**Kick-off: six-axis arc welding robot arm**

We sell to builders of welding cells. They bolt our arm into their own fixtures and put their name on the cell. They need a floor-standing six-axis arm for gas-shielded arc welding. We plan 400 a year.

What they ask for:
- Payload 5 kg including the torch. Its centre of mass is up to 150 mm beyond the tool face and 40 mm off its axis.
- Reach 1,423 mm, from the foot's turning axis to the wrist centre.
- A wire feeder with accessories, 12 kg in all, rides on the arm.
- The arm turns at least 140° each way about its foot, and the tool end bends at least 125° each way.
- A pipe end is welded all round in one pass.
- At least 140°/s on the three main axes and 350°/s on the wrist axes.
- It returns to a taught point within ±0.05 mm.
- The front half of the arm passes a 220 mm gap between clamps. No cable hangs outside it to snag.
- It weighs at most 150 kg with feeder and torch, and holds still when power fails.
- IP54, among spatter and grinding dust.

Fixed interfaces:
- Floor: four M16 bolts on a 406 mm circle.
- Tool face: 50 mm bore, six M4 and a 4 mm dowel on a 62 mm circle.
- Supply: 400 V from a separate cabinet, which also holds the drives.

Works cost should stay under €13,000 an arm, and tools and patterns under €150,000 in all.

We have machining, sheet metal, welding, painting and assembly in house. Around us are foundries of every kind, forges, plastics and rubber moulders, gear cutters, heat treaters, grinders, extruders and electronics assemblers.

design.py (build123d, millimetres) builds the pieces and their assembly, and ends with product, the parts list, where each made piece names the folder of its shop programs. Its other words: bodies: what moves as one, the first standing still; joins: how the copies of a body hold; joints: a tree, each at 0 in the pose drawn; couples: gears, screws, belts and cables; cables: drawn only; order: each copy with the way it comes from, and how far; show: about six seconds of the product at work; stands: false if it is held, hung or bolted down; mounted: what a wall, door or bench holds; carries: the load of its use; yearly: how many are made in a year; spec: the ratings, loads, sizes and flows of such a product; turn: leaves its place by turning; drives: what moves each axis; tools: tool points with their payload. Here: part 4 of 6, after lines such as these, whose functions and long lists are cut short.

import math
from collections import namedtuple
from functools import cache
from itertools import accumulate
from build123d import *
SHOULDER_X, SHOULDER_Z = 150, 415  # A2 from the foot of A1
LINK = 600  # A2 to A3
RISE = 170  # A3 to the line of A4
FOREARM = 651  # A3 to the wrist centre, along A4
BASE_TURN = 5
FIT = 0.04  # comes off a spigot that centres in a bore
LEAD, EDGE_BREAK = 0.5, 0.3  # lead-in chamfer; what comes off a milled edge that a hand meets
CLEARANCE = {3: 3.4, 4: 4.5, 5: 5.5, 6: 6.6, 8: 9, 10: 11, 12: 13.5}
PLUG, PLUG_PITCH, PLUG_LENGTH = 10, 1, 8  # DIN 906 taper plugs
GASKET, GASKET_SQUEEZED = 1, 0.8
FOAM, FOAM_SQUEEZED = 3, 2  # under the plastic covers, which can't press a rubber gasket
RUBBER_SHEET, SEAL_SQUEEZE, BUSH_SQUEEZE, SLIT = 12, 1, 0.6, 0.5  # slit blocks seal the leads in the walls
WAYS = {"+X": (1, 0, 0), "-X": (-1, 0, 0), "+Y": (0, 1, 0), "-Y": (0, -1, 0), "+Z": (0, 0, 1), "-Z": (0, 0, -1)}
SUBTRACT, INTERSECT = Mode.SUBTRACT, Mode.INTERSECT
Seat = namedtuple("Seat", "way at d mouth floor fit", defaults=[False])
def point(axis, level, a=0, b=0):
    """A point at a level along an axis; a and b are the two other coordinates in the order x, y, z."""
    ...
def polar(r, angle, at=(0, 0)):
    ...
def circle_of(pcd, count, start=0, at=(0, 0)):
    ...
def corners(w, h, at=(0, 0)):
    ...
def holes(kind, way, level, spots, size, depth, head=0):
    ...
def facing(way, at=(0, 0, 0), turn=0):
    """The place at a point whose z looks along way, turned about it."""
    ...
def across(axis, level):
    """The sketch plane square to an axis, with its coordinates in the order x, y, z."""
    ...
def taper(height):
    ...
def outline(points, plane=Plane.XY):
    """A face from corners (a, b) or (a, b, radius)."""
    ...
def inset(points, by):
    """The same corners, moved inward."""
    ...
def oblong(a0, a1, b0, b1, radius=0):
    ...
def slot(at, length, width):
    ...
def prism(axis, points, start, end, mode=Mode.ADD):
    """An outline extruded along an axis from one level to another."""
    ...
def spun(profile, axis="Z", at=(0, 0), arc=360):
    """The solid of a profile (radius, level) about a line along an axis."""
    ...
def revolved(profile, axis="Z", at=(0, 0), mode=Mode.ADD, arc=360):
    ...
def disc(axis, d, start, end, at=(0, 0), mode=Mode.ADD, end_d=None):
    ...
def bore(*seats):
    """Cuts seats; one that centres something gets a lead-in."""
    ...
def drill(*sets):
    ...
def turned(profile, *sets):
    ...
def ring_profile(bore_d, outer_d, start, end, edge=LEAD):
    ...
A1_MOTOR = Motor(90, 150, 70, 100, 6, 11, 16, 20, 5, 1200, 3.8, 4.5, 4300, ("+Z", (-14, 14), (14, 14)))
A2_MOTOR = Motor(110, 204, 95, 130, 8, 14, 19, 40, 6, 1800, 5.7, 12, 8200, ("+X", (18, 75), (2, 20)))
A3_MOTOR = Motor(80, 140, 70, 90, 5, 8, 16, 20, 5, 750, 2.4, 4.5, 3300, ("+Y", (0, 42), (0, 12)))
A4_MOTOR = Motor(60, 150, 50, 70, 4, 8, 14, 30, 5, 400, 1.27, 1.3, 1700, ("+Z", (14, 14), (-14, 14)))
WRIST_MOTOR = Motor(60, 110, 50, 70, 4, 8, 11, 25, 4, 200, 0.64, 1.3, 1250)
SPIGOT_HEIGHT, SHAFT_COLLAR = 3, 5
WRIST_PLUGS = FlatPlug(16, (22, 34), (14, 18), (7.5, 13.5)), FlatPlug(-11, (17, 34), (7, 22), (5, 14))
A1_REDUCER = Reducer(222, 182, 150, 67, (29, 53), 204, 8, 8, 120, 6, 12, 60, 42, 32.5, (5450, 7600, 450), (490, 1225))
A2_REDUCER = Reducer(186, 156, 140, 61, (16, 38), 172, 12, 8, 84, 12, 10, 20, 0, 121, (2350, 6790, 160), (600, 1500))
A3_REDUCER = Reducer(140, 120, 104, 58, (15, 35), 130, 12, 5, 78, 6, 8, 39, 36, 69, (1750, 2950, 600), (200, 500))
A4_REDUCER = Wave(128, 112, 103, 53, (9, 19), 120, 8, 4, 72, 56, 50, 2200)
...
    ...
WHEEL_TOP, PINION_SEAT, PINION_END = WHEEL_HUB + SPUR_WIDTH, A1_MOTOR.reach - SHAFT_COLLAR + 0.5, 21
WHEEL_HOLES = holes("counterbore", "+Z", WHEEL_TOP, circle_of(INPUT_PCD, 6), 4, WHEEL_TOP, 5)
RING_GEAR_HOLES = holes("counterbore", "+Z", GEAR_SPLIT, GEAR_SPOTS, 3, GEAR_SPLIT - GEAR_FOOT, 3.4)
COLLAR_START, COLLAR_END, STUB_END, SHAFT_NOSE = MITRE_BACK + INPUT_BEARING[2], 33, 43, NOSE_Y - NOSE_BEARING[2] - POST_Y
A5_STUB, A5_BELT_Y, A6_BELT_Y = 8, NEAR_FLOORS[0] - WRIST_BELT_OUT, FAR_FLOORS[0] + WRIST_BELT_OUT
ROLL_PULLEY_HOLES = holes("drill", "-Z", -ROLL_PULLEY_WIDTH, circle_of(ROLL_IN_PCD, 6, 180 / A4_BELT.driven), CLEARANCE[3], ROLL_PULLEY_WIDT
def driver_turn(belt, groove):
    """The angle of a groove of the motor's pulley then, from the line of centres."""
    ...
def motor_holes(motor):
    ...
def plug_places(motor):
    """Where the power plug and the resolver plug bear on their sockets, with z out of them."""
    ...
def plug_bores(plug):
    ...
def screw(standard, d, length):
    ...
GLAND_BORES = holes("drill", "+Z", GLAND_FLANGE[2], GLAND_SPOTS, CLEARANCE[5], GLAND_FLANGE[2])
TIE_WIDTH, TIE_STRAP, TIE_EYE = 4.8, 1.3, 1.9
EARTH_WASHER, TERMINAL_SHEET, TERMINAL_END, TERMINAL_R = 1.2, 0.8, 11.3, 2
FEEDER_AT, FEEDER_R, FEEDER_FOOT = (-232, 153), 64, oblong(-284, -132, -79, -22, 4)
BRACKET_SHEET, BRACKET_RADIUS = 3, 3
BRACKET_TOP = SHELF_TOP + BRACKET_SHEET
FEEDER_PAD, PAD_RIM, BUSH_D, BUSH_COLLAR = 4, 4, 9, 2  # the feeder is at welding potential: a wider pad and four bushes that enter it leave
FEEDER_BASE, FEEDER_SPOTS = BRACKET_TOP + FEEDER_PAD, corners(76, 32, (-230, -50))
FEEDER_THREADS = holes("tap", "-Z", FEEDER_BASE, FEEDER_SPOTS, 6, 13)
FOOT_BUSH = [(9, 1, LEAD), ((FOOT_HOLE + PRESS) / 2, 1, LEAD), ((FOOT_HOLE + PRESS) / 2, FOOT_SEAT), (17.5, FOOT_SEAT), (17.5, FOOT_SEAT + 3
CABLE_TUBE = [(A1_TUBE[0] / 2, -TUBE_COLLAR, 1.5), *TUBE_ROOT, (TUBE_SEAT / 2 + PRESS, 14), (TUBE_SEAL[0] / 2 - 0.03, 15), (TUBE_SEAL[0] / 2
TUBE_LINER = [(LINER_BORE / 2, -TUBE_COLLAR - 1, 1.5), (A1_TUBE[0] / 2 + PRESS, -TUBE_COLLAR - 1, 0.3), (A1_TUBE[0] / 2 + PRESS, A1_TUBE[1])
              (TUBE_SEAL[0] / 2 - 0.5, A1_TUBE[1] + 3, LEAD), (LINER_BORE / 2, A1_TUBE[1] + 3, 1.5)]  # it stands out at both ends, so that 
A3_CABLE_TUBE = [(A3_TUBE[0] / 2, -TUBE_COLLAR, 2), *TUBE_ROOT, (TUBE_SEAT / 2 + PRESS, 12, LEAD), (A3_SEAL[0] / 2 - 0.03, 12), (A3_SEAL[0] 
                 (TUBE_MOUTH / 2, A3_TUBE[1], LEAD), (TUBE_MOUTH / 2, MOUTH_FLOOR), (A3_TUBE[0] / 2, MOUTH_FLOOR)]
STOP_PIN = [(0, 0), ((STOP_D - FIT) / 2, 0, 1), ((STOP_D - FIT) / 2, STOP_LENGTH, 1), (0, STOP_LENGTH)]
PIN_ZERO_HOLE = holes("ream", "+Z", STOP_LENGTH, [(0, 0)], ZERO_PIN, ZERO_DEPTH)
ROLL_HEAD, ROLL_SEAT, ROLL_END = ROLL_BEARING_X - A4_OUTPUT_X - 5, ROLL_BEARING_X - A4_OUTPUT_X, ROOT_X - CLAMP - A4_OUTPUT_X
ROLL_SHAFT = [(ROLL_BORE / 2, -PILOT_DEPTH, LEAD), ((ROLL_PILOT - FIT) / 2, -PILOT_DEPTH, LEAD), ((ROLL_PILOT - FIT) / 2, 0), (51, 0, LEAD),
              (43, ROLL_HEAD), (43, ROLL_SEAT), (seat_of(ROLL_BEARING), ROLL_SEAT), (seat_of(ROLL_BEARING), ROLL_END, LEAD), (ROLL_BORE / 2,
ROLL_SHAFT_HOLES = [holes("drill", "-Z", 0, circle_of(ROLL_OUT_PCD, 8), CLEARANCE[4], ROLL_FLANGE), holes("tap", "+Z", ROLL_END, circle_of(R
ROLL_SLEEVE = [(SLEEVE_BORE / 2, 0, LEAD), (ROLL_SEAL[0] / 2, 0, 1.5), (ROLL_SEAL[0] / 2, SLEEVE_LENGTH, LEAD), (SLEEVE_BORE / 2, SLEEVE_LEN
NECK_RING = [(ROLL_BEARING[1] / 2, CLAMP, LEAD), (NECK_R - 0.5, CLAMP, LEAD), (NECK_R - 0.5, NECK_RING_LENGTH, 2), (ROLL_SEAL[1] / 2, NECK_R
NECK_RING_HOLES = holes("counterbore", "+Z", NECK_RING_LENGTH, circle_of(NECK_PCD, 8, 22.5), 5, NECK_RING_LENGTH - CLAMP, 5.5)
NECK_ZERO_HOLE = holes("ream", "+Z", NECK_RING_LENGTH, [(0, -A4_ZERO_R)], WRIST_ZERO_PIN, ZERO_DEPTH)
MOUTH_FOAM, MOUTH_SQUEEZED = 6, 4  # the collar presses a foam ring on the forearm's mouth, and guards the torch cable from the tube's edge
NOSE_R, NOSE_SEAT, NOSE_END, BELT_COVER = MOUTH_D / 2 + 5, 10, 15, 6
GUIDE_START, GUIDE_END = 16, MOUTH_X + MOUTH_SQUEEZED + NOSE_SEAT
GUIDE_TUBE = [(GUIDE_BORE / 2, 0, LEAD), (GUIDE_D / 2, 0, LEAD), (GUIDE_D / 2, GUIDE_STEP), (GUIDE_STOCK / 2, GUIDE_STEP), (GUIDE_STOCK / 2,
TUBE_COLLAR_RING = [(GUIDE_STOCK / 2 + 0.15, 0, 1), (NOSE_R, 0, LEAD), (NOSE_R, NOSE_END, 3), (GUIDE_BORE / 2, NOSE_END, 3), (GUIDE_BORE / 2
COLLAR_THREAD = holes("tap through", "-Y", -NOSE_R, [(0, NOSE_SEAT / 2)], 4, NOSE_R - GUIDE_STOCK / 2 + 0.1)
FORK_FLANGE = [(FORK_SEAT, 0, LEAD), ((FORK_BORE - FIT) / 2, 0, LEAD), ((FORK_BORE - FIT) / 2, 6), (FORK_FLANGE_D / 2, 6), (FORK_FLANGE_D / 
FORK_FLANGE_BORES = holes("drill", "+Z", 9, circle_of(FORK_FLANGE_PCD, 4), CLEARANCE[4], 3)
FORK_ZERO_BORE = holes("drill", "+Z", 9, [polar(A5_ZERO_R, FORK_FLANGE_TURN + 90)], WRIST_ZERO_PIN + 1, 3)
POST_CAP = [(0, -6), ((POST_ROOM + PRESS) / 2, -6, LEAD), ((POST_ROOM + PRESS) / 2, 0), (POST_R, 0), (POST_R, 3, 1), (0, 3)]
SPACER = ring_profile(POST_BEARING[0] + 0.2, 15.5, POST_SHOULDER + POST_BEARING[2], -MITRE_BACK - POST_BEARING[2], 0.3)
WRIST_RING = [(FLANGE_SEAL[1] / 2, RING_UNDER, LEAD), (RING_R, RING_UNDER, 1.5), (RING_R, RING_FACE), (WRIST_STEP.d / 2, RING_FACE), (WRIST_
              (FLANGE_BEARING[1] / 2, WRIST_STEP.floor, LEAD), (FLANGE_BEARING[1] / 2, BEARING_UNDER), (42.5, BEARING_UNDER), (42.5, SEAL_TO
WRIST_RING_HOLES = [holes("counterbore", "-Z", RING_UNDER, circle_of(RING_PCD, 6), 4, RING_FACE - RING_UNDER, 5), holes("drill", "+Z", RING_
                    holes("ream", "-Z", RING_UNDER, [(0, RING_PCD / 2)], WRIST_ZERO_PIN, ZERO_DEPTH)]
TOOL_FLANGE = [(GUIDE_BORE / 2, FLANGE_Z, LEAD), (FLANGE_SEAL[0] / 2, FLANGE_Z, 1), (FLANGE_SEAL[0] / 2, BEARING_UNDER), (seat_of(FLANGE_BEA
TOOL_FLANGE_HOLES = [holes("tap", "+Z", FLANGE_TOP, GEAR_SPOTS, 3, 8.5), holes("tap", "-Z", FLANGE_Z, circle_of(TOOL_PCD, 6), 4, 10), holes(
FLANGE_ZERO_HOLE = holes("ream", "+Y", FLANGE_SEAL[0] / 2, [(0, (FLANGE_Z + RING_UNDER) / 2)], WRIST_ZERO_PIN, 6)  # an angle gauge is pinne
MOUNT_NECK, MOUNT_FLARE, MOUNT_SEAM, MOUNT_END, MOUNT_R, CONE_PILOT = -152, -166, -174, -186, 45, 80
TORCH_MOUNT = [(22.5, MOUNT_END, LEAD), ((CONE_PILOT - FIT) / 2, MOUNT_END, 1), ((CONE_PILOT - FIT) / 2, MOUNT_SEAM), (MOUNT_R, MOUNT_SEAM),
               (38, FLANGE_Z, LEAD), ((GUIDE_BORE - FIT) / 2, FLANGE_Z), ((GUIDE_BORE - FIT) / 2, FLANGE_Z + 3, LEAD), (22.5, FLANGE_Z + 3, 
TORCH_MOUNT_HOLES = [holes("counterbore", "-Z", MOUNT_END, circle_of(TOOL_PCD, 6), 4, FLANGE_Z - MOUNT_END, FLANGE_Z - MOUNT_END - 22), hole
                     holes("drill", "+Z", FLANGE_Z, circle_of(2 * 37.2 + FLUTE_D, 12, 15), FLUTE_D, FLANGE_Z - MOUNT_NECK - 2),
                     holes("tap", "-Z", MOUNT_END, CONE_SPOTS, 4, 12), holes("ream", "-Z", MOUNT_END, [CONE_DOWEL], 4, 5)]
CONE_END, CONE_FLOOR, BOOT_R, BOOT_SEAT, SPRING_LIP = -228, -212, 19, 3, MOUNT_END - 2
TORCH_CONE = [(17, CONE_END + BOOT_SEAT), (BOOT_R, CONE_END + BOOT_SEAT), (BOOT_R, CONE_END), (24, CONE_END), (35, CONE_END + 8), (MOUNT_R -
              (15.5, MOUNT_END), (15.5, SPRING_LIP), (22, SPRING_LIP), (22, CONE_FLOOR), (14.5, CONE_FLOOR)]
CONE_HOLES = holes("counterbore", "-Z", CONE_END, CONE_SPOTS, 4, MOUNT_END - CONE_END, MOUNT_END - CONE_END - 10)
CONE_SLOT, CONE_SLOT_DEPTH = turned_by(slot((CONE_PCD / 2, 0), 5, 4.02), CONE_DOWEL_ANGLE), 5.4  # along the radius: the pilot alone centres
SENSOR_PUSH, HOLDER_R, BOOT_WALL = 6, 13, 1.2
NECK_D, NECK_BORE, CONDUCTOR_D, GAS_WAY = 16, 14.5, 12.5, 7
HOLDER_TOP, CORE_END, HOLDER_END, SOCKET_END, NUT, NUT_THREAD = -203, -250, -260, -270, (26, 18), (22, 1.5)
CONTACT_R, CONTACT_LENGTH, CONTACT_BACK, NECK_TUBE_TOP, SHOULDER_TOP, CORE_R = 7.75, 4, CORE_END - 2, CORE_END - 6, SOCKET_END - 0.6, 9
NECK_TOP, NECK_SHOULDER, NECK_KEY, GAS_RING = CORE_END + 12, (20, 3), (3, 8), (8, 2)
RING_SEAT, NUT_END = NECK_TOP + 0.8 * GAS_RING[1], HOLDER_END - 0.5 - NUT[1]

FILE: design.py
NUT_LIP, SOCKET_R, INSULATOR_END = SHOULDER_TOP - NECK_SHOULDER[1] - NUT_END, (NECK_D + FIT) / 2, CORE_END - 5
STEM_THREAD = holes("tap", "+Z", HOLDER_TOP, [(0, 0)], 12, 15)


def ribbed(r):
    """A rib holds the core in its insulator, and that in the holder."""
    return [(r, CONE_END - 2), (r + 1, CONE_END - 2), (r + 1, CONE_END - 8), (r, CONE_END - 8)]


TORCH_HOLDER = [(SOCKET_R, SOCKET_END, LEAD), (NUT_THREAD[0] / 2, SOCKET_END, LEAD), (NUT_THREAD[0] / 2, HOLDER_END), (HOLDER_R, HOLDER_END, LEAD), (HOLDER_R, CONE_FLOOR), (21.9, CONE_FLOOR), (20.4, HOLDER_TOP - 2),
                (10.5, HOLDER_TOP - 2), *ribbed(10.5), (10.5, INSULATOR_END), (SOCKET_R, INSULATOR_END)]
HOLDER_SPRING = ring_profile(33, 39, HOLDER_TOP - 2, SPRING_LIP)
BOOT_FOLDS = [(BOOT_R - 1.5 * (k % 2), CONE_END - 2 - 2.5 * k) for k in range(5)]
HOLDER_BOOT = [(BOOT_R, CONE_END + BOOT_SEAT), *BOOT_FOLDS, (HOLDER_R + BOOT_WALL, CONE_END - 15), (HOLDER_R + BOOT_WALL, CONE_END - 17), (HOLDER_R, CONE_END - 17), (HOLDER_R, CONE_END - 14.2),
               *[(r - BOOT_WALL, z + 0.6) for r, z in BOOT_FOLDS[::-1]], (BOOT_R - BOOT_WALL, CONE_END + BOOT_SEAT)]
HOLDER_INSULATOR = [(SOCKET_R, INSULATOR_END), (10.5, INSULATOR_END), *ribbed(10.5)[::-1], (10.5, HOLDER_TOP), (CORE_R, HOLDER_TOP), *ribbed(CORE_R), (CORE_R, CORE_END), (SOCKET_R, CORE_END)]
HOLDER_CORE = [(CONTACT_R, CORE_END), (CORE_R, CORE_END), *ribbed(CORE_R)[::-1], (CORE_R, HOLDER_TOP), (GAS_WAY / 2, HOLDER_TOP), (GAS_WAY / 2, RING_SEAT), ((CONDUCTOR_D + FIT) / 2, RING_SEAT),
               ((CONDUCTOR_D + FIT) / 2, CORE_END + CONTACT_LENGTH)]
CONTACT_CONE = [(CONDUCTOR_D / 2 - 1, CONTACT_BACK), (CONTACT_R, CONTACT_BACK), (CONTACT_R, CORE_END), ((CONDUCTOR_D + FIT) / 2, CORE_END + CONTACT_LENGTH), (CONDUCTOR_D / 2 - 1, CORE_END + CONTACT_LENGTH)]
NECK_BEND, NECK_RADIUS, NECK_BEND_Z, NECK_LEG = 30, 50, -302, 74
NECK_KNEE = polar(NECK_RADIUS, -NECK_BEND, (-NECK_RADIUS, NECK_BEND_Z))
NECK_MOUTH = polar(NECK_LEG, -90 - NECK_BEND, NECK_KNEE)
NOZZLE_SEAT, SLEEVE_END, NOZZLE_END = 2, 14, 74  # along the torch from the neck's end
DIFFUSER_THREAD, DIFFUSER_DEPTH, SLEEVE_THREAD, NOZZLE_THREAD, TIP_THREAD = (10, 1), 12, (12, 1), (16, 1), (6, 1)
INSULATOR = [(SLEEVE_THREAD[0] / 2, 0), (9.5, 0, 0.3), (9.5, NOZZLE_SEAT), (NOZZLE_THREAD[0] / 2, NOZZLE_SEAT), (NOZZLE_THREAD[0] / 2, SLEEVE_END, LEAD), (SLEEVE_THREAD[0] / 2, SLEEVE_END)]  # keeps the nozzle dead

NOZZLE = [(NOZZLE_THREAD[0] / 2, NOZZLE_SEAT), (9.5, NOZZLE_SEAT, LEAD), (9.5, NOZZLE_END - 12), (8.6, NOZZLE_END, 0.3), (7.5, NOZZLE_END), (7.5, SLEEVE_END + 2), (NOZZLE_THREAD[0] / 2, SLEEVE_END + 2)]
DIFFUSER_END, TIP_END, TIP_D, WIRE_BORE = 52, 72, 8, 1.4  # the standard M6 x 28 tip, for 1.2 mm wire
WIRE_LINER_D, GAS_BORE, GAS_BORE_END = 3.6, 6.2, 26  # the gas flows round the wire's liner
DIFFUSER = [(GAS_BORE / 2, -10), (DIFFUSER_THREAD[0] / 2, -10, LEAD), (DIFFUSER_THREAD[0] / 2, -2), (4.3, -2), (4.3, 0), (SLEEVE_THREAD[0] / 2, 0), (SLEEVE_THREAD[0] / 2, SLEEVE_END, LEAD), (5, SLEEVE_END), (5, DIFFUSER_END, LEAD),
            (3, DIFFUSER_END), (3, DIFFUSER_END - 10), (2.5, DIFFUSER_END - 10), (2.5, GAS_BORE_END + 0.2), (GAS_BORE / 2, GAS_BORE_END)]
GAS_HOLES = [holes("drill", "+" + axis, 5, [(0, z)], 2, 10) for axis, z in (("X", 19), ("Y", 24))]
CONTACT_TIP = [(1.25, DIFFUSER_END - 8), (3, DIFFUSER_END - 8, LEAD), (3, DIFFUSER_END - 2), (2.3, DIFFUSER_END - 2), (2.3, DIFFUSER_END), (TIP_D / 2, DIFFUSER_END), (TIP_D / 2, TIP_END - 8), (2.5, TIP_END),
               (WIRE_BORE / 2, TIP_END), (WIRE_BORE / 2, TIP_END - 7.65), (1.25, TIP_END - 8)]

# The swivel passes current, gas, wire and the sensor's 24 V to the endlessly turning torch. Its rotor's flexible stem is screwed into
# the holder's core
LINER_TOP, LINER_R, LINER_FLAT, STEM_END, STATOR_KEY, CABLE_END = RING_TOP + 2.5, 40, LINER_SEAT / 2, HOLDER_TOP - 12, (SWIVEL_D / 2 + 0.5, 0), SWIVEL_TOP + 14
LINER_KEYWAY = holes("drill", "-Z", SWIVEL_UNDER, [STATOR_KEY], 4, 15 + SENSOR_PUSH)
LINER = [(SWIVEL_D / 2, SWIVEL_UNDER, 1), (24.5, SWIVEL_UNDER, LEAD), (24.5, SEAL_FLOOR + 0.3), (LINER_FLAT - 0.1, SEAL_FLOOR + 0.3, LEAD), (LINER_FLAT - 0.1, RING_TOP), (LINER_R, RING_TOP), (LINER_R, LINER_TOP, LEAD),
         (SWIVEL_D / 2, LINER_TOP, 1.5)]
LINER_BORES = holes("drill", "+Z", LINER_TOP, LINER_SPOTS, CLEARANCE[3], LINER_TOP - RING_TOP)
SWIVEL_STATOR = [(14, SWIVEL_UNDER), (SWIVEL_D / 2 - 0.15, SWIVEL_UNDER, LEAD), (SWIVEL_D / 2 - 0.15, SWIVEL_TOP - 4, 1), (8, SWIVEL_TOP - 4), (8, CABLE_END), (GAS_BORE / 2, CABLE_END), (GAS_BORE / 2, SWIVEL_TOP - 8),
                 (16, SWIVEL_TOP - 8), (16, SWIVEL_UNDER + 4), (14, SWIVEL_UNDER + 4)]
SWIVEL_ROTOR = [(GAS_BORE / 2, STEM_END), (STEM_THREAD.size / 2, STEM_END, LEAD), (STEM_THREAD.size / 2, HOLDER_TOP), (8, HOLDER_TOP), (8, SWIVEL_UNDER - 4), (13.95, SWIVEL_UNDER - 1), (13.95, SWIVEL_UNDER + 4.05),
                (15.95, SWIVEL_UNDER + 4.05), (15.95, SWIVEL_TOP - 8.05), (GAS_BORE / 2, SWIVEL_TOP - 8.05)]


def cut_flats(across_flats, start, end):
    for side in (1, -1):
        prism("Z", oblong(side * across_flats / 2, side * across_flats, -across_flats, across_flats), start, end, SUBTRACT)


def make_swivel_stator():
    with BuildPart() as stator:
        revolved(SWIVEL_STATOR)
        disc("Z", LINER_KEYWAY.size - 0.3, SWIVEL_UNDER + 1, SWIVEL_TOP - 6, STATOR_KEY)
        with BuildSketch(across("Z", SWIVEL_TOP)):
            RegularPolygon(9.5, 6, major_radius=False)
            Circle(7, mode=SUBTRACT)
        extrude(amount=CABLE_END - SWIVEL_TOP - 1)
    return stator.part


def make_swivel_rotor():
    with BuildPart() as rotor:
        revolved(SWIVEL_ROTOR)
        cut_flats(14, MOUNT_SEAM + 8, MOUNT_SEAM + 20)
    return rotor.part


def make_wrist_liner():
    with BuildPart() as liner:
        revolved(LINER)
        prism("Z", oblong(-LINER_R - 1, LINER_R + 1, -LINER_FLAT, LINER_FLAT), SWIVEL_UNDER - 1, LINER_TOP + 1, INTERSECT)
        drill(LINER_KEYWAY, LINER_BORES)
    return liner.part


def make_foot_bush():
    return turned(FOOT_BUSH)


def make_cable_tube():
    return turned(CABLE_TUBE)


def make_tube_liner():
    return turned(TUBE_LINER)


def make_a3_cable_tube():
    return turned(A3_CABLE_TUBE)


def make_stop_pin():
    return turned(STOP_PIN, PIN_ZERO_HOLE)


def make_roll_shaft():
    with BuildPart() as shaft:
        revolved(ROLL_SHAFT)
        drill(*ROLL_SHAFT_HOLES)
        for way in LEAD_WAYS:
            prism("Z", way, ROLL_HEAD, ROLL_END, SUBTRACT)
    return shaft.part


def make_roll_sleeve():
    return turned(ROLL_SLEEVE)


def make_neck_ring():
    return turned(NECK_RING, NECK_RING_HOLES, NECK_ZERO_HOLE)


def make_guide_tube():
    return turned(GUIDE_TUBE)


def make_tube_collar():
    return turned(TUBE_COLLAR_RING, COLLAR_THREAD)


def make_fork_flange():
    return turned(FORK_FLANGE, FORK_FLANGE_BORES, FORK_ZERO_BORE)


def make_post_cap():
    return turned(POST_CAP)


def make_bearing_spacer():
    return turned(SPACER)


def make_wrist_ring():
    return turned(WRIST_RING, *WRIST_RING_HOLES)


def make_tool_flange():
    return turned(TOOL_FLANGE, *TOOL_FLANGE_HOLES, FLANGE_ZERO_HOLE)


def make_torch_mount():
    return turned(TORCH_MOUNT, *TORCH_MOUNT_HOLES)


def make_torch_cone():
    with BuildPart() as cone:
        revolved(TORCH_CONE)
        prism("Z", CONE_SLOT, MOUNT_END, MOUNT_END - CONE_SLOT_DEPTH, SUBTRACT)
        drill(CONE_HOLES)
    return cone.part


def make_torch_holder():
    with BuildPart() as holder:
        revolved(TORCH_HOLDER)
        prism("Z", oblong(NECK_D / 2 - 1, NUT_THREAD[0] / 2 + 1, -NECK_KEY[0] / 2, NECK_KEY[0] / 2), SOCKET_END, SOCKET_END + NECK_KEY[1] + 1, SUBTRACT)
    return holder.part


def make_gas_diffuser():
    with BuildPart() as diffuser:
        revolved(DIFFUSER)
        drill(*GAS_HOLES)
        cut_flats(8, DIFFUSER_END - 20, DIFFUSER_END - 12)
    return diffuser.part


def make_contact_tip():
    with BuildPart() as tip:
        revolved(CONTACT_TIP)
        cut_flats(6, DIFFUSER_END + 2, DIFFUSER_END + 8)
    return tip.part


def make_clamp_nut():
    half = NUT[0] / 2
    with BuildPart() as nut:
        prism("Z", oblong(-half, half, -half, half, 1), 0, NUT[1])
        disc("Z", NECK_D + 0.4, 0, NUT_LIP, mode=SUBTRACT)
        disc("Z", NUT_THREAD[0], NUT_LIP, NUT[1], mode=SUBTRACT)
        prism("Z", oblong(half - 0.6, half + 1, -half, half), NUT[1] / 2 - 0.5, NUT[1] / 2 + 0.5, SUBTRACT)  # groove across the front
    return nut.part


def neck_tube(outer_d, bore_d, top):
    with BuildPart() as tube:
        with BuildLine(Plane.XZ) as path:
            Line((0, top), (0, NECK_BEND_Z))
            RadiusArc((0, NECK_BEND_Z), NECK_KNEE, NECK_RADIUS)
            Line(NECK_KNEE, NECK_MOUTH)
        with BuildSketch(across("Z", top)):
            Circle(outer_d / 2)
            Circle(bore_d / 2, mode=SUBTRACT)
        sweep(path=path.wire())
    return tube.part


def make_torch_neck():
    with BuildPart() as neck:
        add(neck_tube(NECK_D, NECK_BORE, NECK_TUBE_TOP))
        revolved(ring_profile(NECK_D - 0.6, NECK_SHOULDER[0], SHOULDER_TOP - NECK_SHOULDER[1], SHOULDER_TOP, 0.2))
        prism("Z", oblong(NECK_D / 2 - 0.4, NECK_SHOULDER[0] / 2 - 0.2, 0.01 - NECK_KEY[0] / 2, NECK_KEY[0] / 2 - 0.01), SHOULDER_TOP, SOCKET_END + NECK_KEY[1])
    return neck.part


def make_neck_insulation():
    with BuildPart() as insulation:
        add(neck_tube(NECK_BORE, CONDUCTOR_D, NECK_TUBE_TOP))
        disc("Z", NECK_D - 0.1, NECK_TUBE_TOP, CONTACT_BACK)
        disc("Z", CONDUCTOR_D, NECK_TUBE_TOP, CONTACT_BACK, mode=SUBTRACT)
    return insulation.part


def make_neck_conductor():
    with BuildPart() as conductor:
        add(neck_tube(CONDUCTOR_D, GAS_WAY, NECK_TOP))
        revolved(CONTACT_CONE)
        with Locations(Pos(NECK_MOUTH[0], 0, NECK_MOUTH[1]) * Rot(0, NECK_BEND, 0)):
            Cylinder(DIFFUSER_THREAD[0] / 2, 2 * DIFFUSER_DEPTH, mode=SUBTRACT)
    return conductor.part


# ================================================================ Sheet and plate
def plate(face, thickness):
    with BuildPart() as piece:
        extrude(face, amount=thickness, dir=(0, 0, 1))
    return piece.part


def blank(rim, *cutouts):
    """A flat outline with its holes: each is a list of corners, or (diameter, places)."""
    with BuildSketch() as flat:
        add(outline(rim)) if isinstance(rim, list) else Circle(rim / 2)
        for cutout in cutouts:
            if isinstance(cutout, list):
                add(outline(cutout), mode=SUBTRACT)
            else:
                with Locations(*cutout[1]):
                    Circle(cutout[0] / 2, mode=SUBTRACT)
    return flat.sketch.faces()[0]


def floor_plate_flat():
    return blank(FLOOR_PLATE_D, (CLEARANCE[5], FLOOR_SPOTS))


def connector_plate_flat():
    (w, h), (x, socket_w, socket_h) = PLATE_SIZE, MOTOR_SOCKET
    return blank(oblong(-w / 2, w / 2, -h / 2, h / 2, 6), oblong(x - socket_w / 2, x + socket_w / 2, -socket_h / 2, socket_h / 2, 1), (DATA_SOCKET[1], [(DATA_SOCKET[0], 0)]),
                 (CLEARANCE[5], shifted(PLATE_SPOTS, (0, PLATE_Z))), (CLEARANCE[4], SOCKET_SPOTS))


def plate_gasket_flat():
    w, h = PLATE_SIZE
    return blank(oblong(-w / 2, w / 2, -h / 2, h / 2, 6), shifted(PLATE_OPENING, (0, PLATE_Z)), (CLEARANCE[5], shifted(PLATE_SPOTS, (0, PLATE_Z))))


def feeder_pad_flat():
    return blank(inset(FEEDER_FOOT, -PAD_RIM), (BUSH_D, FEEDER_SPOTS))


def floor_gasket_flat():
    return blank(FLOOR_PLATE_D, (FLOOR_PCD - 16, [(0, 0)]), (CLEARANCE[5], FLOOR_SPOTS))


HATCH_BORES = holes("countersink", "+Z", HATCH_SHEET, HATCH_SPOTS, 4, HATCH_SHEET)


def hatch_gasket_flat():
    return blank(HATCH, HATCH_OPENING, (CLEARANCE[4], HATCH_SPOTS))


def side_gasket_flat():
    with BuildSketch() as flat:
        add(arm_outline(0.5))
        add(arm_outline(0.5 + FOAM), mode=SUBTRACT)
    return flat.sketch.faces()[0]


def mouth_seal_flat():
    return blank(2 * NOSE_R + 2, (GUIDE_STOCK - 0.5, [(0, 0)]))


def lead_seal_flat(rim, leads):
    """A rubber block with a hole for each lead, given as (diameter, place), and a slit along each row."""
    with BuildSketch() as flat:
        add(blank(rim, *[(d, [at]) for d, at in leads]))
        for row in sorted({at[1] for _, at in leads}):
            last = max(at[0] for _, at in leads if at[1] == row)
            add(outline(oblong(last - 50, last, row - SLIT / 2, row + SLIT / 2)), mode=SUBTRACT)
    return flat.sketch.faces()[0]


WINDOW_Z, WINDOW_LEADS = 96, (118, POST_END + TIE_STRAP + ELBOW_BUNDLE[1] / 2)


def window_seal_flat():
    x, y = WINDOW_LEADS
    return lead_seal_flat(inset(COIL_WINDOW, -SEAL_SQUEEZE), [(lead_d(*lead), (x + (column - 1) * LANE, y + row * LANE)) for lead, (column, row) in LANES.items() if lead[0] > 4])


def elbow_seal_flat():
    return lead_seal_flat(TUBE_MOUTH + 1.5 * SEAL_SQUEEZE, [(lead_d(*lead), (column * LANE * SPREAD, row * LANE * SPREAD)) for lead, (column, row) in LANES.items()])


def lead_pair(number, apart):
    return [(POWER_D[number], (apart / 2, 0)), (RESOLVER_D, (-apart / 2, 0))]


def a2_lead_seal_flat():
    return lead_seal_flat(A2_PORT_D + 2 * SEAL_SQUEEZE, lead_pair(2, A2_LEADS_APART))


def lead_bush_flat():
    return lead_seal_flat(slot((0, 0), *[size + BUSH_SQUEEZE for size in LEAD_SLOT]), lead_pair(5, LEADS_APART))


def a1_buffer_flat():
    """Its straight side is glued to the lug, whose face leans in."""
    inner, outer, angle, _ = A1_BUFFER
    lean = taper(STOP_TOP - DECK_TOP + 1)
    return blank([(inner, -lean), (outer, -lean), polar(outer, angle), polar(inner, angle)])


def a3_buffer_flat():
    """Its straight side is glued to the block."""
    side = (A3_BLOCK[2] - FIT) / 2
    with BuildSketch() as flat:
        Circle(A3_BUFFER_R)
        Circle(A3_BLOCK[0], mode=SUBTRACT)
        add(outline([(side / math.tan(math.radians(A3_BUFFER_END)), side), (2 * A3_BUFFER_R, side), polar(2 * A3_BUFFER_R, A3_BUFFER_END)]), mode=INTERSECT)
    return flat.sketch.faces()[0]


A3_BLOCK_PLAN = oblong(A3_BLOCK[0], A3_BLOCK[1], (FIT - A3_BLOCK[2]) / 2, (A3_BLOCK[2] - FIT) / 2)
A3_BLOCK_BORES = holes("counterbore", "+Z", A3_BLOCK[3], A3_BLOCK_SPOTS, 6, A3_BLOCK[3], 6.5)
LID_PLAN = oblong(LID[0] - LID_X, LID[1] - LID_X, -LID[2], LID[2], 8)


def lid_gasket_flat():
    return blank(LID_PLAN, shifted(LID_OPENING, (LID_X, 0)), (CLEARANCE[5], shifted(LID_SPOTS, (LID_X, 0))))


def flatted_flat(radius, flat):
    with BuildSketch() as face:
        Circle(radius)
        with Locations((0, flat)):
            Rectangle(2 * radius, radius, align=(Align.CENTER, Align.MIN), mode=SUBTRACT)
    return face.sketch.faces()[0]


def cap_flat(upper):
    """A hub's cap, as seen from outside, with +y toward the pocket's flat."""
    radius, flat, _ = UPPER_POCKET if upper else LOWER_POCKET
    with BuildSketch() as cap:
        add(flatted_flat(radius - 1, flat - 1))
        with Locations(*([polar(55.5, a + 180) for a in (-30, 90, 210)] if upper else SHOULDER_CAP_SPOTS)):
            Circle(CLEARANCE[3] / 2, mode=SUBTRACT)
    return cap.sketch.faces()[0]


def cap_gasket_flat():
    with BuildSketch() as flat:
        add(cap_flat(True))
        add(flatted_flat(*CHAMBER), mode=SUBTRACT)
    return flat.sketch.faces()[0]


MOTOR_PLATE_THREADS = holes("tap through", "+Z", PLATE_SHEET, circle_of(WRIST_MOTOR.pcd, 4, 45), 4, PLATE_SHEET)


def motor_plate_flat():
    """A spring balance hooks into an end hole to set the belt's tension."""
    return blank(MOTOR_PLATE, (WRIST_MOTOR.spigot + 0.4, [(0, 0)]), (5, [(-42, 0), (42, 0)]), *[slot(at, 8, CLEARANCE[4]) for at in corners(*PLATE_SLOTS)])


def roll_plate_flat():
    """The A4 motor's plate ends the belt case."""
    end = CASE_END - 0.5 - A4_MOTOR_AT[0]
    rim = [(-33, -CASE_HALF, 2), (end - 15, -CASE_HALF, 3), (end, 20 - CASE_HALF, 3), (end, CASE_HALF - 20, 3), (end - 15, CASE_HALF, 3), (-33, CASE_HALF, 2)]
    return blank(rim, (A4_MOTOR.spigot + 0.4, [(0, 0)]), *[slot(at, 10, CLEARANCE[4]) for at in corners(*A4_SLOTS)])


def make_floor_plate():
    return plate(floor_plate_flat(), FLOOR_SHEET)


def make_connector_plate():
    return plate(connector_plate_flat(), PANEL_SHEET)


def make_plate_gasket():
    return plate(plate_gasket_flat(), GASKET)


def make_feeder_pad():
    return plate(feeder_pad_flat(), FEEDER_PAD)


def make_floor_gasket():
    return plate(floor_gasket_flat(), GASKET)


def make_hatch():
    with BuildPart() as hatch:
        prism("Z", HATCH, 0, HATCH_SHEET)
        drill(HATCH_BORES)
    return hatch.part


def make_hatch_gasket():
    return plate(hatch_gasket_flat(), GASKET)


def make_cap_gasket():
    return plate(cap_gasket_flat(), GASKET)


def make_side_gasket():
    return plate(side_gasket_flat(), FOAM)


def make_mouth_seal():
    return plate(mouth_seal_flat(), MOUTH_FOAM)


def make_window_seal():
    return plate(window_seal_flat(), RUBBER_SHEET)


def make_elbow_seal():
    return plate(elbow_seal_flat(), RUBBER_SHEET)


def make_a2_lead_seal():
    return plate(a2_lead_seal_flat(), RUBBER_SHEET)


def make_lead_bush():
    return plate(lead_bush_flat(), BUSH_LENGTH)


LINER_OUTSIDE = COIL_ROOM_R - 0.1  # adhesive tape lies behind it


def make_coil_liner():
    (start, end, thickness), (first, last, opens, shuts) = COIL_LINER, COIL_NOTCH
    band = lambda low, high: [(LINER_OUTSIDE - thickness, low), (LINER_OUTSIDE, low), (LINER_OUTSIDE, high), (LINER_OUTSIDE - thickness, high)]
    with BuildPart() as liner:
        revolved(band(0, end - start), arc=360 - LINER_GAP)
        add(spun(band(first - start, last - start), arc=shuts - opens).rotate(Axis.Z, opens - shuts - LINER_GAP), mode=SUBTRACT)
    return liner.part


def make_a1_buffer():
    return plate(a1_buffer_flat(), A1_BUFFER[3])


def make_a3_buffer():
    return plate(a3_buffer_flat(), A3_BLOCK[3])


def make_a3_stop_block():
    with BuildPart() as block:
        prism("Z", A3_BLOCK_PLAN, 0, A3_BLOCK[3])
        drill(A3_BLOCK_BORES)
    return block.part


def washer_ring_flat():
    return blank(WASHER_RING[1], (WASHER_RING[0], [(0, 0)]), (CLEARANCE[10], circle_of(A2_REDUCER.out_pcd, A2_REDUCER.out_count)))


def make_washer_ring():
    return plate(washer_ring_flat(), WASHER_RING[2])


def make_lid_gasket():
    return plate(lid_gasket_flat(), GASKET)


def make_shoulder_cap():
    return plate(cap_flat(False), CAP_SHEET)


def make_elbow_cap():
    return plate(cap_flat(True), CAP_SHEET)


def tapped_plate(flat):
    with BuildPart() as piece:
        extrude(flat, amount=PLATE_SHEET, dir=(0, 0, 1))
        drill(MOTOR_PLATE_THREADS)
    return piece.part


def make_motor_plate():
    return tapped_plate(motor_plate_flat())


def make_roll_motor_plate():
    return tapped_plate(roll_plate_flat())


def make_resolver_board():
    w, h, thickness = BOARD_SIZE
    return plate(blank(oblong(-w / 2, w / 2, -h / 2, h / 2), (3.2, BOARD_SPOTS)), thickness)


LID_CHAMFER = 3
LID_BORES = [holes("counterbore", "+Z", LID[3], shifted(LID_SPOTS, (LID_X, 0)), 5, LID[3], 4), holes("tap", "-Z", 0, BOARD_SPOTS, 3, 6)]


def make_box_lid():
    with BuildPart() as lid:
        prism("Z", LID_PLAN, 0, LID[3])
        chamfer(lid.edges().group_by(Axis.Z)[-1], LID_CHAMFER)
        drill(*LID_BORES)
    return lid.part


BELT_COVER_BORES = holes("countersink", "-Z", 0, shifted(BELT_COVER_SPOTS, ROLL), 4, BELT_COVER)

def belt_cover_flat():
    with BuildSketch() as flat:
        Circle(BELT_COVER_R)
        add(outline(shifted(inset(BELT_CASE, 0.5), ROLL)))
        fillet([v for v in flat.vertices() if 50 < v.X < 70], 8)
    return flat.sketch.faces()[0]


def belt_gasket_flat():
    with BuildSketch() as flat:
        add(belt_cover_flat())
        Circle(A4_REDUCER.outer / 2 + 2, mode=SUBTRACT)
        add(outline(shifted(BELT_ROOM, ROLL)), mode=SUBTRACT)
        with Locations(*shifted(BELT_COVER_SPOTS, ROLL)):
            Circle(CLEARANCE[4] / 2, mode=SUBTRACT)
    return flat.sketch.faces()[0]


def make_belt_gasket():
    return plate(belt_gasket_flat(), GASKET)


BELT_COVER_SEAT = Seat("-Z", (0, 0), GUIDE_SEAL[1], 0, BELT_COVER, True)


def make_belt_cover():
    with BuildPart() as cover:
        extrude(belt_cover_flat(), amount=BELT_COVER, dir=(0, 0, 1))
        bore(BELT_COVER_SEAT)
        drill(BELT_COVER_BORES)
    return cover.part


# Feeder bracket, in the elbow's coordinates: a flat arm with a rib along its far edge and an upright end
BRACKET_REAR, BRACKET_NEAR, BRACKET_STEP, BRACKET_FAR, BRACKET_FRONT = -290, -84, -58, -17, 0  # far and front: where the bends begin
BRACKET_RIB, BRACKET_TAB = (-200, -12, 10), (-58, -24, 56)  # from, to, height above the bend
BRACKET_PLAN = [(BRACKET_REAR, BRACKET_NEAR, 3), (SHELF_REAR, BRACKET_NEAR, 3), (SHELF_REAR, BRACKET_STEP, 2), (BRACKET_FRONT, BRACKET_STEP), (BRACKET_FRONT, BRACKET_TAB[1]), (BRACKET_RIB[1], BRACKET_TAB[1]),
                (BRACKET_RIB[1], BRACKET_FAR), (BRACKET_RIB[0], BRACKET_FAR), (BRACKET_RIB[0], BRACKET_FAR - 4), (BRACKET_REAR, BRACKET_FAR - 4, 3)]
BRACKET_CUTOUTS = [(CLEARANCE[6], BRACKET_SPOTS), (BUSH_D, FEEDER_SPOTS), slot((-122, -64), 14, 7), slot((-100, -48), 26, 7), (7, [(-122, -32)])]
BRACKET_KEY_HOLE = holes("drill", "+X", BRACKET_FRONT + BRACKET_RADIUS + BRACKET_SHEET, [BELT_COVER_SPOTS[3]], 11, BRACKET_SHEET)  # passes a screw of the belt cover


def bent_up(along, root, start, end, height):
    """A flange of the bracket that bends up at root, from start to end along its bend."""
    inner, outer, middle = BRACKET_RADIUS, BRACKET_RADIUS + BRACKET_SHEET, BRACKET_TOP + BRACKET_RADIUS
    prism(along, [(root - 1, SHELF_TOP), (root + outer, SHELF_TOP, outer), (root + outer, middle + height), (root + inner, middle + height), (root + inner, BRACKET_TOP, inner), (root - 1, BRACKET_TOP)], start, end)


def make_feeder_bracket():
    with BuildPart() as bracket:
        extrude(blank(BRACKET_PLAN, *BRACKET_CUTOUTS).moved(Pos(0, 0, SHELF_TOP)), amount=BRACKET_SHEET, dir=(0, 0, 1))
        bent_up("X", BRACKET_FAR, *BRACKET_RIB)
        bent_up("Y", BRACKET_FRONT, *BRACKET_TAB)
        drill(BRACKET_KEY_HOLE)
    return bracket.part


# ================================================================ Places
BASE = Rot(0, 0, BASE_TURN)
COLUMN = Location()
LINK_ARM = Pos(SHOULDER_X, 0, SHOULDER_Z)
HOUSING = LINK_ARM * Pos(0, 0, LINK)
ARM = HOUSING * Pos(0, 0, RISE)
HAND = ARM * Pos(FOREARM, 0, 0)


def up(z=0, turn=0):
    return Location((0, 0, z), (0, 0, turn))


def flipped(z=0):
    return Location((0, 0, z), (180, 0, 0))


def on(way, level, at=(0, 0), angle=0):
    """The place at a level that looks along way, with its x at an angle as polar() counts it."""
    x_dir = point(way, 0, *polar(1, angle))
    return Plane(point(way, level, *at), x_dir=x_dir, z_dir=WAYS[way]).location


def world(frame, *p):
    return (frame * Pos(*p)).position


def heading(start, end):
    return math.degrees(math.atan2(end[1] - start[1], end[0] - start[0]))


# A1 and A3: the wheel points a tooth at the motor, whose pinion is turned half a tooth
A1_UNIT = on("+Z", CARRIER_Z)
A1_CARRIER = A1_UNIT * up(0, BASE_TURN + 30)
A1_INPUT = on("+Z", CARRIER_Z, angle=A1_MOTOR_ANGLE)
A1_CASE = on("-Z", A1_MOTOR_Z, A1_MOTOR_AT, -90)
A1_ROTOR = on("-Z", A1_MOTOR_Z, A1_MOTOR_AT, meshing(*A1_SPUR, A1_MOTOR_ANGLE, A1_MOTOR_ANGLE))
A2_UNIT = on("+Y", A2_CARRIER_Y, SHOULDER, 15)
A2_CARRIER = on("+Y", A2_CARRIER_Y, SHOULDER, A2_CARRIER_TURN)
A2_CASE = on("-Y", BARREL_FAR, SHOULDER, 90)
A3_UNIT = HOUSING * on("+Y", A3_CARRIER_Y)
A3_CARRIER = HOUSING * on("+Y", A3_CARRIER_Y, angle=UPPER_TILT)
A3_INPUT = HOUSING * on("+Y", A3_CARRIER_Y, angle=A3_MOTOR_ANGLE)
A3_CASE = HOUSING * on("-Y", A3_MOTOR_Y, A3_MOTOR_AT, 90)
A3_ROTOR = HOUSING * on("-Y", A3_MOTOR_Y, A3_MOTOR_AT, meshing(*A3_SPUR, A3_MOTOR_ANGLE, A3_MOTOR_ANGLE))
A4_UNIT = HOUSING * on("+X", A4_INPUT_X, ROLL)
A4_CASE = HOUSING * on("-X", A4_MOTOR_X, A4_MOTOR_AT, -90)
A4_ROTOR = HOUSING * on("-X", A4_MOTOR_X, A4_MOTOR_AT, driver_turn(A4_BELT, 0))
ROLL_SHAFT_PLACE = ARM * on("+X", A4_OUTPUT_X)

# The wrist: each driven pulley points a groove straight down
A5_LINE, A6_LINE = heading(WRIST, A5_MOTOR_AT), heading(WRIST, A6_MOTOR_AT)
A5_UNIT = HAND * on("+Y", A5_INPUT_Y)
A5_INPUT = HAND * on("+Y", A5_INPUT_Y, angle=-90)
A5_PULLEY = HAND * on("-Y", A5_INPUT_Y, angle=-90)
A5_CASE = ARM * on("-Y", NEAR_FLOORS[0], A5_MOTOR_AT)
A5_ROTOR = ARM * on("-Y", NEAR_FLOORS[0], A5_MOTOR_AT, A5_LINE + driver_turn(A5_BELT, -90 - A5_LINE))
A6_CASE = ARM * on("+Y", FAR_FLOORS[0], A6_MOTOR_AT, 180)
A6_ROTOR = ARM * on("+Y", FAR_FLOORS[0], A6_MOTOR_AT, A6_LINE + driver_turn(A6_BELT, -90 - A6_LINE))
A6_INPUT = HAND * on("+Y", POST_Y, angle=-90)
A6_PINION = HAND * on("+Z", 0, (0, POST_Y), 180)  # so turned, it meshes with both the mitre gear and the ring gear
TORCH = HAND * Pos(NECK_MOUTH[0], 0, NECK_MOUTH[1]) * Rot(0, 180 + NECK_BEND, 0)

LID_PLACE = BASE * Pos(LID_X, 0, BOX_TOP + GASKET_SQUEEZED)
BOARD = LID_PLACE * flipped(-STANDOFF)
PANEL = BASE * on("+X", BOX_REAR - GASKET_SQUEEZED - PANEL_SHEET, (0, PLATE_Z))
SHOULDER_CAP = LINK_ARM * hub_frame(False) * facing("-Y", (0, LOWER_POCKET[2], 0))
ELBOW_CAP = LINK_ARM * hub_frame(True) * facing("-Y", (0, UPPER_POCKET[2] - GASKET_SQUEEZED, 0))
BELT_COVER_PLACE = ARM * on("+X", HOUSING_REAR - GASKET_SQUEEZED - BELT_COVER)
FORK_FLANGE_PLACE = HAND * on("+Y", FAR_BOSS, angle=FORK_FLANGE_TURN)
COLLAR_PLACE = ARM * on("+X", GUIDE_END - NOSE_SEAT)
HATCH_PLACE = up(COVER_TOP - HATCH_SHEET)
COVER_GLAND, LINK_GLAND = on("+Y", HOSE_FACE, HOSE_PORT), LINK_ARM * on("+Y", LINK_PORT_Y, LINK_PORT)
A3_BLOCK_PLACE = HOUSING * on("-Y", A3_BLOCK_Y, angle=A3_BLOCK_ANGLE)
LEAD_BUSHES = {n: ROLL_SHAFT_PLACE * up(ROLL_END - BUSH_LENGTH, angle) * Pos(ROLL_PCD / 2, 0) * up(0, 90) for n, angle in LEAD_ANGLES.items()}
PLUGS = {n: [case * place for place in plug_places(motor)] for n, (case, motor) in enumerate(
    ((A1_CASE, A1_MOTOR), (A2_CASE, A2_MOTOR), (A3_CASE, A3_MOTOR), (A4_CASE, A4_MOTOR), (A5_CASE, WRIST_MOTOR), (A6_CASE, WRIST_MOTOR)), 1)}
BASE_TIE = BASE * on("+Z", BOX_WALL, (BASE_TIE_X, 0), 90)
ELBOW_TIE = HOUSING * on("+Y", POST_END, ELBOW_TIE_AT, TIE_HEADING + 90)
EARTH_POINTS = [BASE * on("+Z", BOX_WALL, BASE_EARTH, 90), LINK_ARM * on("-Y", CHAMBER_FLOOR, LINK_EARTH, UPPER_TILT - 90)]
CARRIERS = ((A1_CARRIER, A1_REDUCER), (A2_CARRIER, A2_REDUCER), (A3_CARRIER, A3_REDUCER))


def in_step(frame, step):
    return frame * on(step.way, (step.mouth + step.floor) / 2, step.at)


def squeezed(level, sheet=GASKET, gap=GASKET_SQUEEZED):
    """The place of a gasket in a gap that begins at a level."""
    return up(level + (gap - sheet) / 2)


def heads(frame, h, above=0, reverse=False):
    """Where the screws of a set of holes bear: above their mouths, or beyond their far ends."""
    way = {"+": "-", "-": "+"}[h.way[0]] + h.way[1] if reverse else h.way
    return [frame * facing(way, p) * up(above - h.head + h.depth * reverse) for p in h.points]


def thick(unit):
    return unit.flange[1] - unit.flange[0]


# Cap screws are class 12.9, button and countersunk heads 10.9. All but the earth screws are set with thread locker, which also
# seals the motor and liner screws whose holes run through into a grease room.
# name: standard, thread, length, places
SCREWS = {
    "Floor plate screw": ("ISO7380", 5, 10, heads(BASE, FLOOR_HOLES, GASKET_SQUEEZED + FLOOR_SHEET)),
    "Lid screw": ("ISO4762", 5, 14, heads(LID_PLACE, LID_BORES[0])),
    "Connector plate screw": ("ISO7380", 5, 12, heads(BASE, PLATE_HOLES, GASKET_SQUEEZED + PANEL_SHEET)),
    "Socket screw": ("ISO7380", 4, 10, [PANEL * Pos(x, y, PANEL_SHEET) for x, y in SOCKET_SPOTS]),
    "Earth screw": ("ISO7380", 5, 8, [place * up(EARTH_WASHER + TERMINAL_SHEET) for place in EARTH_POINTS]),
    "Tie screw": ("ISO7380", 5, 8, [place * Pos(w / 2 + TIE_REACH, 0, TIE_EYE) for place, w in ((BASE_TIE, BASE_BUNDLE[0]), (ELBOW_TIE, ELBOW_BUNDLE[0]))]),
    "Board screw": ("ISO7380", 3, 6, [BOARD * Pos(x, y, BOARD_SIZE[2]) for x, y in BOARD_SPOTS]),
    "A1 carrier screw": ("ISO4762", 12, 35, heads(BASE, A1_CARRIER_HOLES)),
    "A1 case screw": ("ISO4762", 8, 40, heads(COLUMN, A1_CASE_HOLES, thick(A1_REDUCER))),
    "A1 wheel screw": ("ISO4762", 4, 20, heads(A1_INPUT * up(A1_REDUCER.length), WHEEL_HOLES)),
    "A1 motor screw": ("ISO4762", 6, 20, heads(COLUMN, A1_MOTOR_HOLES, A1_MOTOR.flange)),
    "Pinion screw": ("ISO7380", 6, 12, [rotor * up(SHAFT_COLLAR + PINION_SEAT + 1.6) for rotor in (A1_ROTOR, A3_ROTOR)]),
    "Grease plug": ("DIN906", PLUG, PLUG_LENGTH, heads(COLUMN, A1_PORTS, reverse=True) + heads(COLUMN, A2_PORTS) + heads(HOUSING, A3_PORTS, reverse=True)),
    "Deck plug": ("DIN906", PLUG, PLUG_LENGTH, heads(BASE, BASE_TOOLING)),
    "Table plug": ("DIN906", PLUG, PLUG_LENGTH, heads(COLUMN, TABLE_TOOLING)),
    "Hatch screw": ("ISO10642", 4, 14, heads(HATCH_PLACE, HATCH_BORES)),
    "Gland screw": ("ISO4762", 5, 14, heads(COVER_GLAND, GLAND_BORES) + heads(LINK_GLAND, GLAND_BORES)),
    "Column cover screw": ("ISO7380", 5, 12, heads(COLUMN, COVER_HOLES, COVER_WALL)),
    "Wing screw": ("ISO4762", 5, 16, heads(COLUMN, WING_HOLES, reverse=True)),
    "A2 case screw": ("ISO4762", 8, 40, heads(COLUMN, A2_CASE_HOLES, thick(A2_REDUCER))),
    "A2 motor screw": ("ISO4762", 8, 25, heads(COLUMN, A2_MOTOR_HOLES, A2_MOTOR.flange)),
    "A2 carrier screw": ("ISO4762", 10, 30, heads(LINK_ARM, A2_CARRIER_HOLES, WASHER_RING[2], True)),
    "Cap screw": ("ISO7380", 3, 8, heads(LINK_ARM, SHOULDER_CAP_HOLES, CAP_SHEET) + heads(LINK_ARM, ELBOW_CAP_HOLES, GASKET_SQUEEZED + CAP_SHEET)),
    "A3 carrier screw": ("ISO4762", 8, 30, heads(LINK_ARM, A3_CARRIER_HOLES, A3_WASHER[2], True)),
    "A3 case screw": ("ISO4762", 5, 30, heads(HOUSING, A3_CASE_HOLES, thick(A3_REDUCER))),
    "A3 stop screw": ("ISO4762", 6, 25, heads(A3_BLOCK_PLACE, A3_BLOCK_BORES)),
    "A3 wheel screw": ("ISO4762", 4, 20, heads(A3_INPUT * up(A3_REDUCER.length), WHEEL_HOLES)),
    "A3 motor screw": ("ISO4762", 5, 16, heads(HOUSING, A3_MOTOR_HOLES, A3_MOTOR.flange)),
    "A4 case screw": ("ISO4762", 4, 20, heads(HOUSING, A4_CASE_HOLES, thick(A4_REDUCER))),
    "A4 motor screw": ("ISO4762", 4, 12, heads(A4_CASE, motor_holes(A4_MOTOR))),
    "A4 plate screw": ("ISO4762", 4, 12, heads(HOUSING, A4_PLATE_HOLES, PLATE_SHEET)),
    "A4 pulley screw": ("ISO7380", 5, 12, [A4_ROTOR * up(A4_MOTOR.reach + 2.5)]),
    "Roll pulley screw": ("ISO4762", 3, 25, heads(A4_UNIT, ROLL_PULLEY_HOLES)),
    "Roll shaft screw": ("ISO7380", 4, 12, heads(ROLL_SHAFT_PLACE, ROLL_SHAFT_HOLES[0], reverse=True)),
    "Neck ring screw": ("ISO4762", 5, 20, heads(ARM * on("+X", NECK_END), NECK_RING_HOLES)),
    "Belt cover screw": ("ISO10642", 4, 14, heads(BELT_COVER_PLACE, BELT_COVER_BORES)),
    "Forearm screw": ("ISO4762", 6, 30, heads(ARM, ROOT_HOLES, reverse=True)),
    "Collar screw": ("ISO4026", 4, 16, heads(COLLAR_PLACE, COLLAR_THREAD, 16 + GUIDE_STOCK / 2 - NOSE_R)),
    "Wrist motor screw": ("ISO4762", 4, 12, heads(A5_CASE, motor_holes(WRIST_MOTOR)) + heads(A6_CASE, motor_holes(WRIST_MOTOR))),
    "Plug screw": ("ISO4762", 3, 20, [head for n in (5, 6) for place, plug in zip(PLUGS[n], WRIST_PLUGS) for head in heads(place, plug_bores(plug))]),
    "Motor plate screw": ("ISO4762", 4, 12, heads(ARM, A5_PLATE_HOLES, PLATE_SHEET) + heads(ARM, A6_PLATE_HOLES, PLATE_SHEET)),
    "Pulley screw": ("ISO7380", 4, 10, [A5_ROTOR * up(WRIST_MOTOR.reach + 2.5), A5_PULLEY * up(A5_STUB + 2.5), A6_ROTOR * up(WRIST_MOTOR.reach + 2.5), A6_INPUT * up(STUB_END + 2.5)]),
    "A5 case screw": ("ISO4762", 4, 16, heads(ARM, A5_CASE_HOLES, thick(A5_REDUCER))),
    "Cheek screw": ("ISO4762", 5, 16, heads(HAND, CHEEK_HOLES)),
    "Fork flange screw": ("ISO7380", 4, 8, heads(FORK_FLANGE_PLACE, FORK_FLANGE_BORES)),
    "Near cover screw": ("ISO10642", 4, 16, heads(ARM, NEAR_COVER_HOLES, SIDE_COVER)),
    "Far cover screw": ("ISO10642", 4, 16, heads(ARM, FAR_COVER_HOLES, SIDE_COVER)),
    "Ring gear screw": ("ISO4762", 3, 12, heads(HAND, RING_GEAR_HOLES)),
    "Wrist ring screw": ("ISO4762", 4, 25, heads(HAND, WRIST_RING_HOLES[0])),
    "Liner screw": ("ISO7380", 3, 8, heads(HAND, LINER_BORES)),
    "Wrist grease plug": ("DIN906", 6, 6, [place for port in WRIST_PORTS for place in heads(HAND, port, -0.3)]),
    "Torch mount screw": ("ISO4762", 4, 30, heads(HAND, TORCH_MOUNT_HOLES[0])),
    "Torch cone screw": ("ISO4762", 4, 20, heads(HAND, CONE_HOLES)),
    "Bracket screw": ("ISO7380", 6, 12, heads(HOUSING, BRACKET_HOLES, BRACKET_SHEET)),
    "Feeder screw": ("ISO7380", 6, 20, heads(HOUSING, FEEDER_THREADS, FEEDER_PAD + BRACKET_SHEET + BUSH_COLLAR)),
}


def copies(piece, *places):
    return [place * piece for place in places]


def screws(name):
    standard, d, length, places = SCREWS[name]
    return copies(screw(standard, d, length), *places)


# ================================================================ Harness
# A station of a lead: its body, its place, its way and a direction across it.
Station = namedtuple("Station", "body at way wide")
